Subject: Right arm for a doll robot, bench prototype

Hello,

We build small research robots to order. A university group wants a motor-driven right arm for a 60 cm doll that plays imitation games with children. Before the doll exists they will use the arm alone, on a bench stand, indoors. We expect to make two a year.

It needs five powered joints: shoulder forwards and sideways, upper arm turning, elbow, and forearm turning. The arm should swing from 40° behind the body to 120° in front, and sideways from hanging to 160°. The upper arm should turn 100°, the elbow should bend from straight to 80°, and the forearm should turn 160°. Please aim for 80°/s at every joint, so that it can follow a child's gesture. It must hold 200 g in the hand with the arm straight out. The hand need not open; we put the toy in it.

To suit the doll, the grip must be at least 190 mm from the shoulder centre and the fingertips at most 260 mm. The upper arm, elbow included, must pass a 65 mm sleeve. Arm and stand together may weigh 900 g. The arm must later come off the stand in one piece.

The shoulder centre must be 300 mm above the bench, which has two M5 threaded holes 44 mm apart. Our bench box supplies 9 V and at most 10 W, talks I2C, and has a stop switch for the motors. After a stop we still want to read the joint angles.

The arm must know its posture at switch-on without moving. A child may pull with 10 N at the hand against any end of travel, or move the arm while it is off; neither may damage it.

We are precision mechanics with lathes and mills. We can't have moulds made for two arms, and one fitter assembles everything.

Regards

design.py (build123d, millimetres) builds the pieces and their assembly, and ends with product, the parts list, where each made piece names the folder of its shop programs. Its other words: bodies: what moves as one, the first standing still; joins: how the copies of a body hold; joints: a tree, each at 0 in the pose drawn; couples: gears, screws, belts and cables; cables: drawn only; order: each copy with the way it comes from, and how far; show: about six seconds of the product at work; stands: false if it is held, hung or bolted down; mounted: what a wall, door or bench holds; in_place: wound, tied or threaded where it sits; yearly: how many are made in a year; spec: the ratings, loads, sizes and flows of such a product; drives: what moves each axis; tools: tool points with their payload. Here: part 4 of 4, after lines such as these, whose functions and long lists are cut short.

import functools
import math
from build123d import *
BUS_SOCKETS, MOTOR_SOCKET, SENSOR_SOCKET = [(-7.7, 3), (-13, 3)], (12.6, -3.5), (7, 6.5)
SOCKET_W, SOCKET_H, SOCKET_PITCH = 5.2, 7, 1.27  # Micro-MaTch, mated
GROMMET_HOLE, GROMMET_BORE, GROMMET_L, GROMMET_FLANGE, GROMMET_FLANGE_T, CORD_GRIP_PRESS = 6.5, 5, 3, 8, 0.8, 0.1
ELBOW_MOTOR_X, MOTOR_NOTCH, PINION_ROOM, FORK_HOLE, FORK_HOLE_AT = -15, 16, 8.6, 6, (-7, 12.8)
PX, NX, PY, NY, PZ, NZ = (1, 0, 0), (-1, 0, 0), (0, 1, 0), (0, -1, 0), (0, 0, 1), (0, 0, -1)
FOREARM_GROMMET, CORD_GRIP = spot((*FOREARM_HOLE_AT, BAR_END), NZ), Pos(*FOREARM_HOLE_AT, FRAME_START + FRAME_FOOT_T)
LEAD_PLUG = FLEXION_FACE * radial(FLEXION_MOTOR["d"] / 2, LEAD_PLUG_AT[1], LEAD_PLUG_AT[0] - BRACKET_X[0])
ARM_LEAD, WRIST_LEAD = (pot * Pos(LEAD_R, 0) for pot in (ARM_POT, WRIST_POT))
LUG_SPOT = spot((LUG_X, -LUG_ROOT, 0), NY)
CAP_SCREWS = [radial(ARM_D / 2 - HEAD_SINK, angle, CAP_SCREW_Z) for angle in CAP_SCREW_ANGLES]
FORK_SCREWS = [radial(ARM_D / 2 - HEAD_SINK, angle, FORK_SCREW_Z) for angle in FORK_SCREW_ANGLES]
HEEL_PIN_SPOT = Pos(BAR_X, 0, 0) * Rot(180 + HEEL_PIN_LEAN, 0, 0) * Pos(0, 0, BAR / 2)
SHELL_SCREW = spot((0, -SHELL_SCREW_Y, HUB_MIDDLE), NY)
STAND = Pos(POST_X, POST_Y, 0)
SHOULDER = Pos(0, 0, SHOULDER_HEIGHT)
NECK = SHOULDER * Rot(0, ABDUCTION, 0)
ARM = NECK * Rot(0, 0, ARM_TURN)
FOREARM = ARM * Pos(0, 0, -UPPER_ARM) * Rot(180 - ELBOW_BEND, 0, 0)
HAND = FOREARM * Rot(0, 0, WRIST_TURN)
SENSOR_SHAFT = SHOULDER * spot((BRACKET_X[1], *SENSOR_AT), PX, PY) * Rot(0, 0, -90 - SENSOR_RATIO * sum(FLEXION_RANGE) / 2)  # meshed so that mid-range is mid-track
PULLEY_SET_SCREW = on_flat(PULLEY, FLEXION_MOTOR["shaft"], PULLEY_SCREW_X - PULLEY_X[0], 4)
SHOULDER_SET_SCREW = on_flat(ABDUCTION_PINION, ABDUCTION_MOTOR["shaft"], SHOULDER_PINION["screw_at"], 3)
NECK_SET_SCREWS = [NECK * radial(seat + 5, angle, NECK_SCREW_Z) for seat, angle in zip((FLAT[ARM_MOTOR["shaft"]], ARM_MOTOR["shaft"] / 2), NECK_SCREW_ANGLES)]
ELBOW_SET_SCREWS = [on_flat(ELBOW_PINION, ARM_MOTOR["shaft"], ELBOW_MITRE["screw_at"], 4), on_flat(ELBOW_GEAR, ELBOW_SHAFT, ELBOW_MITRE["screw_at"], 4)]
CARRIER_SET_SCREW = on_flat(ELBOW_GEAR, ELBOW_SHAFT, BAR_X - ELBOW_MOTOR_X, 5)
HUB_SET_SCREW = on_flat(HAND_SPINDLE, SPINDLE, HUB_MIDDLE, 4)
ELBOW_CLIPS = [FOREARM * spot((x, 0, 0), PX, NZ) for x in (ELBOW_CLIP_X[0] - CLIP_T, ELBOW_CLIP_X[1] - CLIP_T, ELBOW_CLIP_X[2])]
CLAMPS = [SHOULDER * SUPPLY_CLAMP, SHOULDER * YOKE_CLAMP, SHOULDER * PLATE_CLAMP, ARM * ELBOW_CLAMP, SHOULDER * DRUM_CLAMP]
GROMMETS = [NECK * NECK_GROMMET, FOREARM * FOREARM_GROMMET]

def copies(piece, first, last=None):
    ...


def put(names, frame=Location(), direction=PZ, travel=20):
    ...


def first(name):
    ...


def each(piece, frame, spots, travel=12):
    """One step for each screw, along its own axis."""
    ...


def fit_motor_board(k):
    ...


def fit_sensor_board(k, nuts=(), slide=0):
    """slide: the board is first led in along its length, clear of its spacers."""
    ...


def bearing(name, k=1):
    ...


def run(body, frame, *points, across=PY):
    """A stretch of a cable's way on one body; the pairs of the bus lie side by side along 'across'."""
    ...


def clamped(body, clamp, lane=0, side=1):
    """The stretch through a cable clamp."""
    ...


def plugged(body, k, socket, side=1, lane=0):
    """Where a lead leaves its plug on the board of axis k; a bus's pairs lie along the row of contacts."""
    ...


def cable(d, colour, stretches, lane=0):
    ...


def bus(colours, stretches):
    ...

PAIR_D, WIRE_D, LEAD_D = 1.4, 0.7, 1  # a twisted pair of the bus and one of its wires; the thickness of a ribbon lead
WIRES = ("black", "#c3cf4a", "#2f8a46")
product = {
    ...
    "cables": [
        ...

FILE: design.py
        # Bus, through the cylinder, over the yoke and down through the neck to board 3
        *bus(WIRES, plugged("yoke", 2, BUS_SOCKETS[1], -1) + run("yoke", SHOULDER, (103, -11.8, 4.3), across=(0, 0.5, -1)) + run("yoke", SHOULDER, (105, -6, 9), across=(0, 0.8, -1))
             + run("yoke", SHOULDER, (101, -1, 12.7), (94, 0, 13), (86, 0, 13), (55, 0, 13), (27, 0, 12.8), (21.5, 0.5, 12.8), (17.5, 4.3, 13.4))
             + clamped("yoke", CLAMPS[1]) + run("yoke", SHOULDER, (2, 12.5, 13.5))
             + run("neck", NECK, (-9, 8, 9), (-17, 3, -1), (-19.5, -3, -11), (-17, -9, -17.5)) + run("neck", GROMMETS[0], (0, 0, 2.5), (0, 0, -GROMMET_L))
             + run("neck", NECK, (-7.2, -7.7, -29), (-6.5, -6.6, -32), across=(-1, 1, 0))
             + run("upper arm", ARM, (-7.2, -6, -37), across=(-1, 1, 0)) + run("upper arm", ARM, (-4.5, -8.3, -42.5), (1, -9.6, -46.8), across=(-1, 0.3, -1))
             + run("upper arm", ARM, (9, -7, -47), across=(-1, 1, 0)) + run("upper arm", ARM, (13.5, -0.5, -48.5), (14.5, 4.5, -56), (14.5, 4.8, -68), (14.5, 0, -74), (14.5, -4.8, -68),
                                                                         (14.5, -6, -58), across=NX)
             + run("upper arm", ARM, (14, -11, -52), across=(-1, 0.3, 0.5)) + run("upper arm", ARM, (10.5, -17.5, -49.7), across=(-0.3, 0.3, 1))
             + run("upper arm", ARM, (4.2, -21.2, -50.2), across=(-1, 0, 1)) + plugged("upper arm", 3, BUS_SOCKETS[1], -1)[::-1]),
        # Bus, board 3 to board 4
        *bus(WIRES, plugged("upper arm", 3, BUS_SOCKETS[0]) + run("upper arm", ARM, (5, -21, -60), across=(1, 0, 1))
             + run("upper arm", ARM, (11.5, -18, -61), (18.5, -10.5, -60), (21.3, 0, -58), (18.5, 10.5, -55), (11, 18, -51.5), (3, 21.2, -49.5), across=PZ)
             + run("upper arm", ARM, (-2, 21.3, -50.3), across=(-1, 0, 1)) + plugged("upper arm", 4, BUS_SOCKETS[1])[::-1]),
        # Bus, board 4 to board 5, in a loop round the elbow between the clamp on the pinion support and the cord grip
        *bus(WIRES[::-1], plugged("upper arm", 4, BUS_SOCKETS[0], -1) + run("upper arm", ARM, (-4, 21.2, -60.5), across=(1, 0.2, -0.4))
             + run("upper arm", ARM, (-9.5, 18.6, -65), across=(1, 0.8, -0.7)) + run("upper arm", ARM, (-13.6, 15, -70), across=(1, 1, -0.2))
             + run("upper arm", ARM, (-13.2, 12.2, -77), (-12.3, 11.2, -81.2), across=(0.2, 1, 0)) + run("upper arm", ARM, (-8.7, 12, -84.3), across=(0.7, 1, 0.3))
             + run("upper arm", ARM, (-7.1, 12.3, -88.5), (-7.5, 12.2, -92), (-6.8, 13.6, -96.8), across=PX) + clamped("upper arm", CLAMPS[3], side=-1)[::-1]
             + run("upper arm", ARM, (-6.2, 16.8, -118), (-8.8, 14.4, -129), across=PX) + run("forearm", FOREARM, (-10.9, -20, 15.3), (-10.4, -10.7, 22.6), (-9.6, -6.1, 29), across=PX)
             + run("forearm", FOREARM * CORD_GRIP, *[(0, 0, h) for h in (-GROMMET_L - 1, -1, 1.6)], across=PX) + run("forearm", FOREARM, (-10, -5, 45), (-10.5, -2, 51), across=PX)
             + run("forearm", FOREARM, (-11.5, 2, 51), across=(1, 1, 0)) + run("forearm", FOREARM, (-11.8, 3, 47.5)) + plugged("forearm", 5, BUS_SOCKETS[0])[::-1]),
        # Motor and encoder leads; the first motor's own ribbon ends in a plug that lies under it
        cable(LEAD_D, "grey", run("base", SHOULDER * LEAD_PLUG, (-22, 0, -0.2), (-20, 0, 3), (-12, 0, 5.5), (-SOCKET_W / 2, 0, 5.5))),
        cable(LEAD_D, "grey", run("base", SHOULDER * LEAD_PLUG, (SOCKET_W / 2, 0, 2), (6, 1, 2))
              + run("base", SHOULDER, (61, 16, -46.5), (62, 26, -50), (62.5, 33, -45), (63, 37, -33), (63.5, 41, -23), (67.5, 42.5, -17.5), (72, 41.7, -16.2))
              + plugged("base", 1, MOTOR_SOCKET)[::-1]),
        cable(LEAD_D, "grey", run("yoke", SHOULDER, (83, 2, -8), (86.5, 2, -10), (90.5, 2.5, -12.6), (95, 5, -13), (99.5, 9, -10.8), (101.5, 12, -5.8)) + plugged("yoke", 2, MOTOR_SOCKET)[::-1]),
        cable(LEAD_D, "grey", run("upper arm", ARM, (3, 0, -73.4), (5, -0.5, -77.5), (12, -2.5, -79), (18.5, -4.5, -75), (19, -6.5, -68), (17.8, -10.5, -65.5), (16.3, -13.5, -69), (15, -14.8, -77),
                                  (8.5, -19, -80.5), (0, -21.3, -79.5)) + plugged("upper arm", 3, MOTOR_SOCKET)[::-1]),
        cable(LEAD_D, "grey", run("upper arm", ARM, (ELBOW_MOTOR_X, 7.3, -50), (ELBOW_MOTOR_X, 11, -52.5), (-12.5, 14.3, -58.5), (-7, 15.6, -63.5), (-0.5, 17.5, -68), (3, 21, -74.5))
              + plugged("upper arm", 4, MOTOR_SOCKET)[::-1]),
        cable(LEAD_D, "grey", run("forearm", FOREARM, (7.8, -4.8, 41), (7, -9.5, 43), (3.5, -13.6, 47), (-2, -13.4, 51), (-7.5, -10, 57), (-11, -5.5, 63)) + plugged("forearm", 5, MOTOR_SOCKET)[::-1]),
        # Potentiometer leads
        cable(LEAD_D, "orange", run("base", SHOULDER, (100, 36.3, -25.9), (98.5, 41.5, -26.5), (89, 44, -28), (78, 43.5, -28), (70.5, 42.5, -26.5)) + plugged("base", 1, SENSOR_SOCKET)[::-1]),
        cable(LEAD_D, "orange", run("yoke", SHOULDER, (3.6, 31.5, -13.9), (9, 30, -14.5), (13.5, 21, -15), (15, 9, -14.5), (18.5, 1.5, -13.4), (24, -1, -12.8), (55, -2, -12.6), (87, -2, -12.7),
                                    (94, -1.5, -12.7), (98, 1, -9), (102, 4.3, -1.5), (102.5, 6.5, 4.3)) + plugged("yoke", 2, SENSOR_SOCKET)[::-1]),
        cable(LEAD_D, "orange", run("upper arm", ARM * ARM_LEAD, (0, 0, 2), (0, 0, -5), (0, 0, -12))
              + run("upper arm", ARM, (9, 5.5, -53), (9.5, 6, -74), (11.5, 5, -80.5), (15.5, 0, -82), (15.5, -6.5, -79), (14, -11.5, -72), (12.5, -16, -68.5), (9, -19.8, -69.8))
              + plugged("upper arm", 3, SENSOR_SOCKET)[::-1]),
        cable(LEAD_D, "orange", run("upper arm", ARM, (12.5, 0, -94.6), (6, 3, -95), (-1.5, 10.5, -95), (-5.6, 14.4, -92.3), (-6.3, 14.7, -87), (-6.3, 16.3, -81.5), (-6.5, 20.6, -76))
              + plugged("upper arm", 4, SENSOR_SOCKET)[::-1]),
        cable(LEAD_D, "orange", run("forearm", FOREARM * WRIST_LEAD, (0, 0, 2), (0, 0, -5), (0, 0, -13)) + run("forearm", FOREARM, (-10, 5.5, 64.5), (-11, 6.3, 61.8)) + plugged("forearm", 5, SENSOR_SOCKET)[::-1]),
    ],
    "order": [
        first("Foot-1"), put("Post-1", travel=40), put("Post strap-1", STAND, PY), put(copies("Foot screw", 1, 2), STAND, PY, 25),
        put("Back plate-1", SHOULDER, NY), put("Post strap-2", STAND, PY), put(copies("Post screw", 1, 2), STAND, PY),
        {"group": "sensor", "steps": [
            first("Sensor plate-1"), put(bearing("Pulley"), SHOULDER, NX), put("Sensor wheel-1", SHOULDER, NX), put("E-clip-1", SENSOR_SHAFT, NY), *fit_sensor_board(1),
            put(copies("Sensor screw", 1, 2), SHOULDER, PX)]},
        {"group": "pulley", "steps": [first("Pulley-1"), put("Sensor pinion-1", SHOULDER, PX)]},
        {"group": "flexion drive", "steps": [
            first("Motor bracket-1"), put(copies("Dowel", 1, 2), SHOULDER, PX), put(["Flexion motor-1", "Flexion motor shaft-1"], SHOULDER, NX),
            put(copies("Flexion motor screw", 1, 2), SHOULDER, PX, 25), put("@pulley", SHOULDER, PX, 25), put("Pulley set screw-1", PULLEY_SET_SCREW)]},
        put("@flexion drive", SHOULDER, NY, 40), put("Clamp plate-1", SHOULDER, PY), put(copies("Bracket screw", 1, 2), SHOULDER, PY),
        put("Housing-1", SHOULDER, NY, 40), put(copies("Housing screw", 1, 4), SHOULDER, PY),
        {"put": ["Belt-1"], "in_place": "threaded"},
        {"group": "cylinder", "steps": [
            first("Cylinder-1"), put(["Abduction motor-1", "Abduction motor shaft-1"], SHOULDER, PX, 90), put(copies("Abduction motor screw", 1, 3), SHOULDER, NX),
            put(bearing("Shoulder", 1), SHOULDER, NX, 45)]},
        put("@cylinder", SHOULDER, NX, 70), put(bearing("Shoulder", 2), SHOULDER, PX),
        put("Stop ring-1", SHOULDER, NX, 40), put(copies("Ring screw", 1, 4), SHOULDER, NX, 40), put("Stop lug-1", SHOULDER * LUG_SPOT, PZ, 9),
        put("Retaining ring-1", SHOULDER, PX), put(copies("Ring screw", 5, 8), SHOULDER, PX),
        put("@sensor", SHOULDER, PX), put("Sensor plate screw-1", SHOULDER, PX), put("Jack screw-1", SHOULDER, NZ, 30), put("Motor lead plug-1", SHOULDER * LEAD_PLUG),
        *fit_motor_board(1), *fit_motor_board(2),
        {"group": "yoke", "steps": [first("Yoke-1"), put("Shoulder bush-1", SHOULDER, PY, 45), put(bearing("Pinion"), SHOULDER, NX, 35)]},
        put("@yoke", SHOULDER, NX), put(copies("Yoke screw", 1, 4), SHOULDER, NX, 40), put("Shoulder pinion-1", SHOULDER, NX, 35), put("Shoulder set screw-1", SHOULDER_SET_SCREW),
        {"group": "frame", "steps": [
            first("Inner frame-1"), put(copies("Wrist stop pin", 1, 2), FOREARM, NZ),
            put(["Wrist motor-1", "Wrist motor shaft-1"], FOREARM, NZ, 50), put(copies("Wrist motor screw", 1, 2), FOREARM), put(bearing("Wrist", 1), FOREARM),
            put("Wrist pinion-1", FOREARM), put("Spindle-1", FOREARM),
            {"group": "cover", "steps": [first("Gear cover-1"), put(bearing("Wrist", 2), FOREARM, NZ)]}, put("@cover", FOREARM, PZ, 25), put("Wrist lead sleeve-1", FOREARM, PZ, 25),
            put(["Wrist potentiometer-1", "Wrist potentiometer rotor-1"], FOREARM), put(copies("Cover screw", 1, 2), FOREARM),
            put("Inner cylinder-1", FOREARM), put("Hub set screw-1", HUB_SET_SCREW), *fit_motor_board(5), put("Cord grip-1", FOREARM, PZ, 8)]},
        {"group": "forearm", "steps": [
            first("Carrier-1"), put("Elbow stop pin-1", FOREARM * HEEL_PIN_SPOT), put("Elbow stop screw-1", FOREARM, PY),
            put("End ring-1", FOREARM), put(copies("Carrier screw", 1, 2), FOREARM), put("@frame", FOREARM), put(copies("Frame screw", 1, 3), FOREARM, NZ, 45),
            put("Grommet-2", FOREARM, NZ), put("Forearm shell-1", FOREARM, PZ, 70), put("Shell screw-1", HAND * SHELL_SCREW)]},
        {"group": "boards", "steps": [first("Board holder-1"), *fit_motor_board(3), *fit_motor_board(4)]},
        {"group": "elbow", "steps": [
            first("Elbow fork-1"), put(bearing("Gear-side"), ARM, NX), put(bearing("Sensor-side"), ARM, PX), put("@boards", ARM), put(copies("Holder screw", 1, 2), ARM, PZ, 45),
            put(["Arm motor-2", "Arm motor shaft-2"], ARM, PZ, 55), put(copies("Elbow motor screw", 1, 2), ARM, NZ, 40),
            *fit_sensor_board(3, copies("Lug nut", 1, 2), 30), put(copies("Lug screw", 1, 2), ARM, PX),
            {"group": "elbow pinion", "steps": [first("Elbow pinion-1"), put("Pilot pin-1", ARM, NZ)]}, put("@elbow pinion", ARM, NZ, 30), put("Elbow set screw-1", ELBOW_SET_SCREWS[0]),
            put("Pinion support-1", ARM, NZ, 30), put("Support screw-1", ARM), put("Elbow gear-1", ARM, NZ), put("@forearm", FOREARM, PZ, 30),
            put("Elbow shaft-1", ARM, NX, 60), put("Elbow set screw-2", ELBOW_SET_SCREWS[1]), put("Carrier set screw-1", CARRIER_SET_SCREW),
            *[put(clip, place, NY) for clip, place in zip((*copies("E-clip", 2, 3), "Small E-clip-1"), ELBOW_CLIPS)]]},
        {"group": "arm motor", "steps": [
            first("Motor plate-1"), put(["Arm lead sleeve-1", "Slot lining-1"], ARM), put(["Arm motor-1", "Arm motor shaft-1"], ARM, NZ), put(copies("Arm motor screw", 1, 2), ARM),
            put(["Round potentiometer-1", "Round potentiometer rotor-1"], ARM), put(copies("Potentiometer screw", 1, 2), ARM)]},
        {"group": "arm", "steps": [
            first("Arm tube-1"), put("Cap-1", ARM), put(bearing("Arm", 1), ARM), put("@arm motor", ARM, PZ, 60), put(copies("Motor plate screw", 1, 3), ARM),
            put("Neck-1", ARM), put("Grommet-1", GROMMETS[0]), *each("Cap screw", NECK, CAP_SCREWS), *each("Neck set screw", Location(), NECK_SET_SCREWS, 25),
            put("@elbow", ARM, NZ, 50), *each("Fork screw", ARM, FORK_SCREWS)]},
        put("Shoulder gear-1", SHOULDER, NX, 30), put("@arm", SHOULDER, NX, 60), put("Cross shaft-1", SHOULDER, PY, 55), put(copies("Cross pin", 1, 2), NECK),
        {"group": "cheek", "steps": [first("Rear cheek-1"), put("Shoulder bush-2", SHOULDER, NY), put("Abduction stop pin-1", SHOULDER, NY)]},
        put("@cheek", SHOULDER, PY), put(copies("Cheek screw", 1, 2), SHOULDER, PY),
        *fit_sensor_board(2), put(copies("Sensor screw", 3, 4), SHOULDER, PY),
        put("Clamp spacer-1", CLAMPS[4]), *each("Cable clamp", Location(), CLAMPS), *each("Clamp screw", Location(), CLAMPS[:4]), put("Long clamp screw-1", CLAMPS[4]),
        put("Bench plug-1"),
    ],
    "show": [
        {"move": {"shoulder flexion": 50, "elbow": 40, "forearm rotation": -70}, "seconds": 2.2},
        {"move": {"shoulder flexion": 30, "shoulder abduction": 95, "arm rotation": -60}, "seconds": 1.4},
        {"move": {"elbow": -10, "forearm rotation": -5}, "seconds": 0.9},
        {"move": {"elbow": 40, "forearm rotation": -55}, "seconds": 0.9},
        {"move": {"shoulder flexion": 35, "shoulder abduction": 10, "arm rotation": 20, "elbow": 0, "forearm rotation": 45}, "seconds": 1.4},
        {"move": {"shoulder flexion": 0, "shoulder abduction": 0, "arm rotation": 0, "elbow": 0, "forearm rotation": 0}, "seconds": 1.6},
    ],
    "stands": False,
    "mounted": ["Foot-1"],
    "spec": {"grams": 700 + 80, "volts": 9, "watts": 10},
}
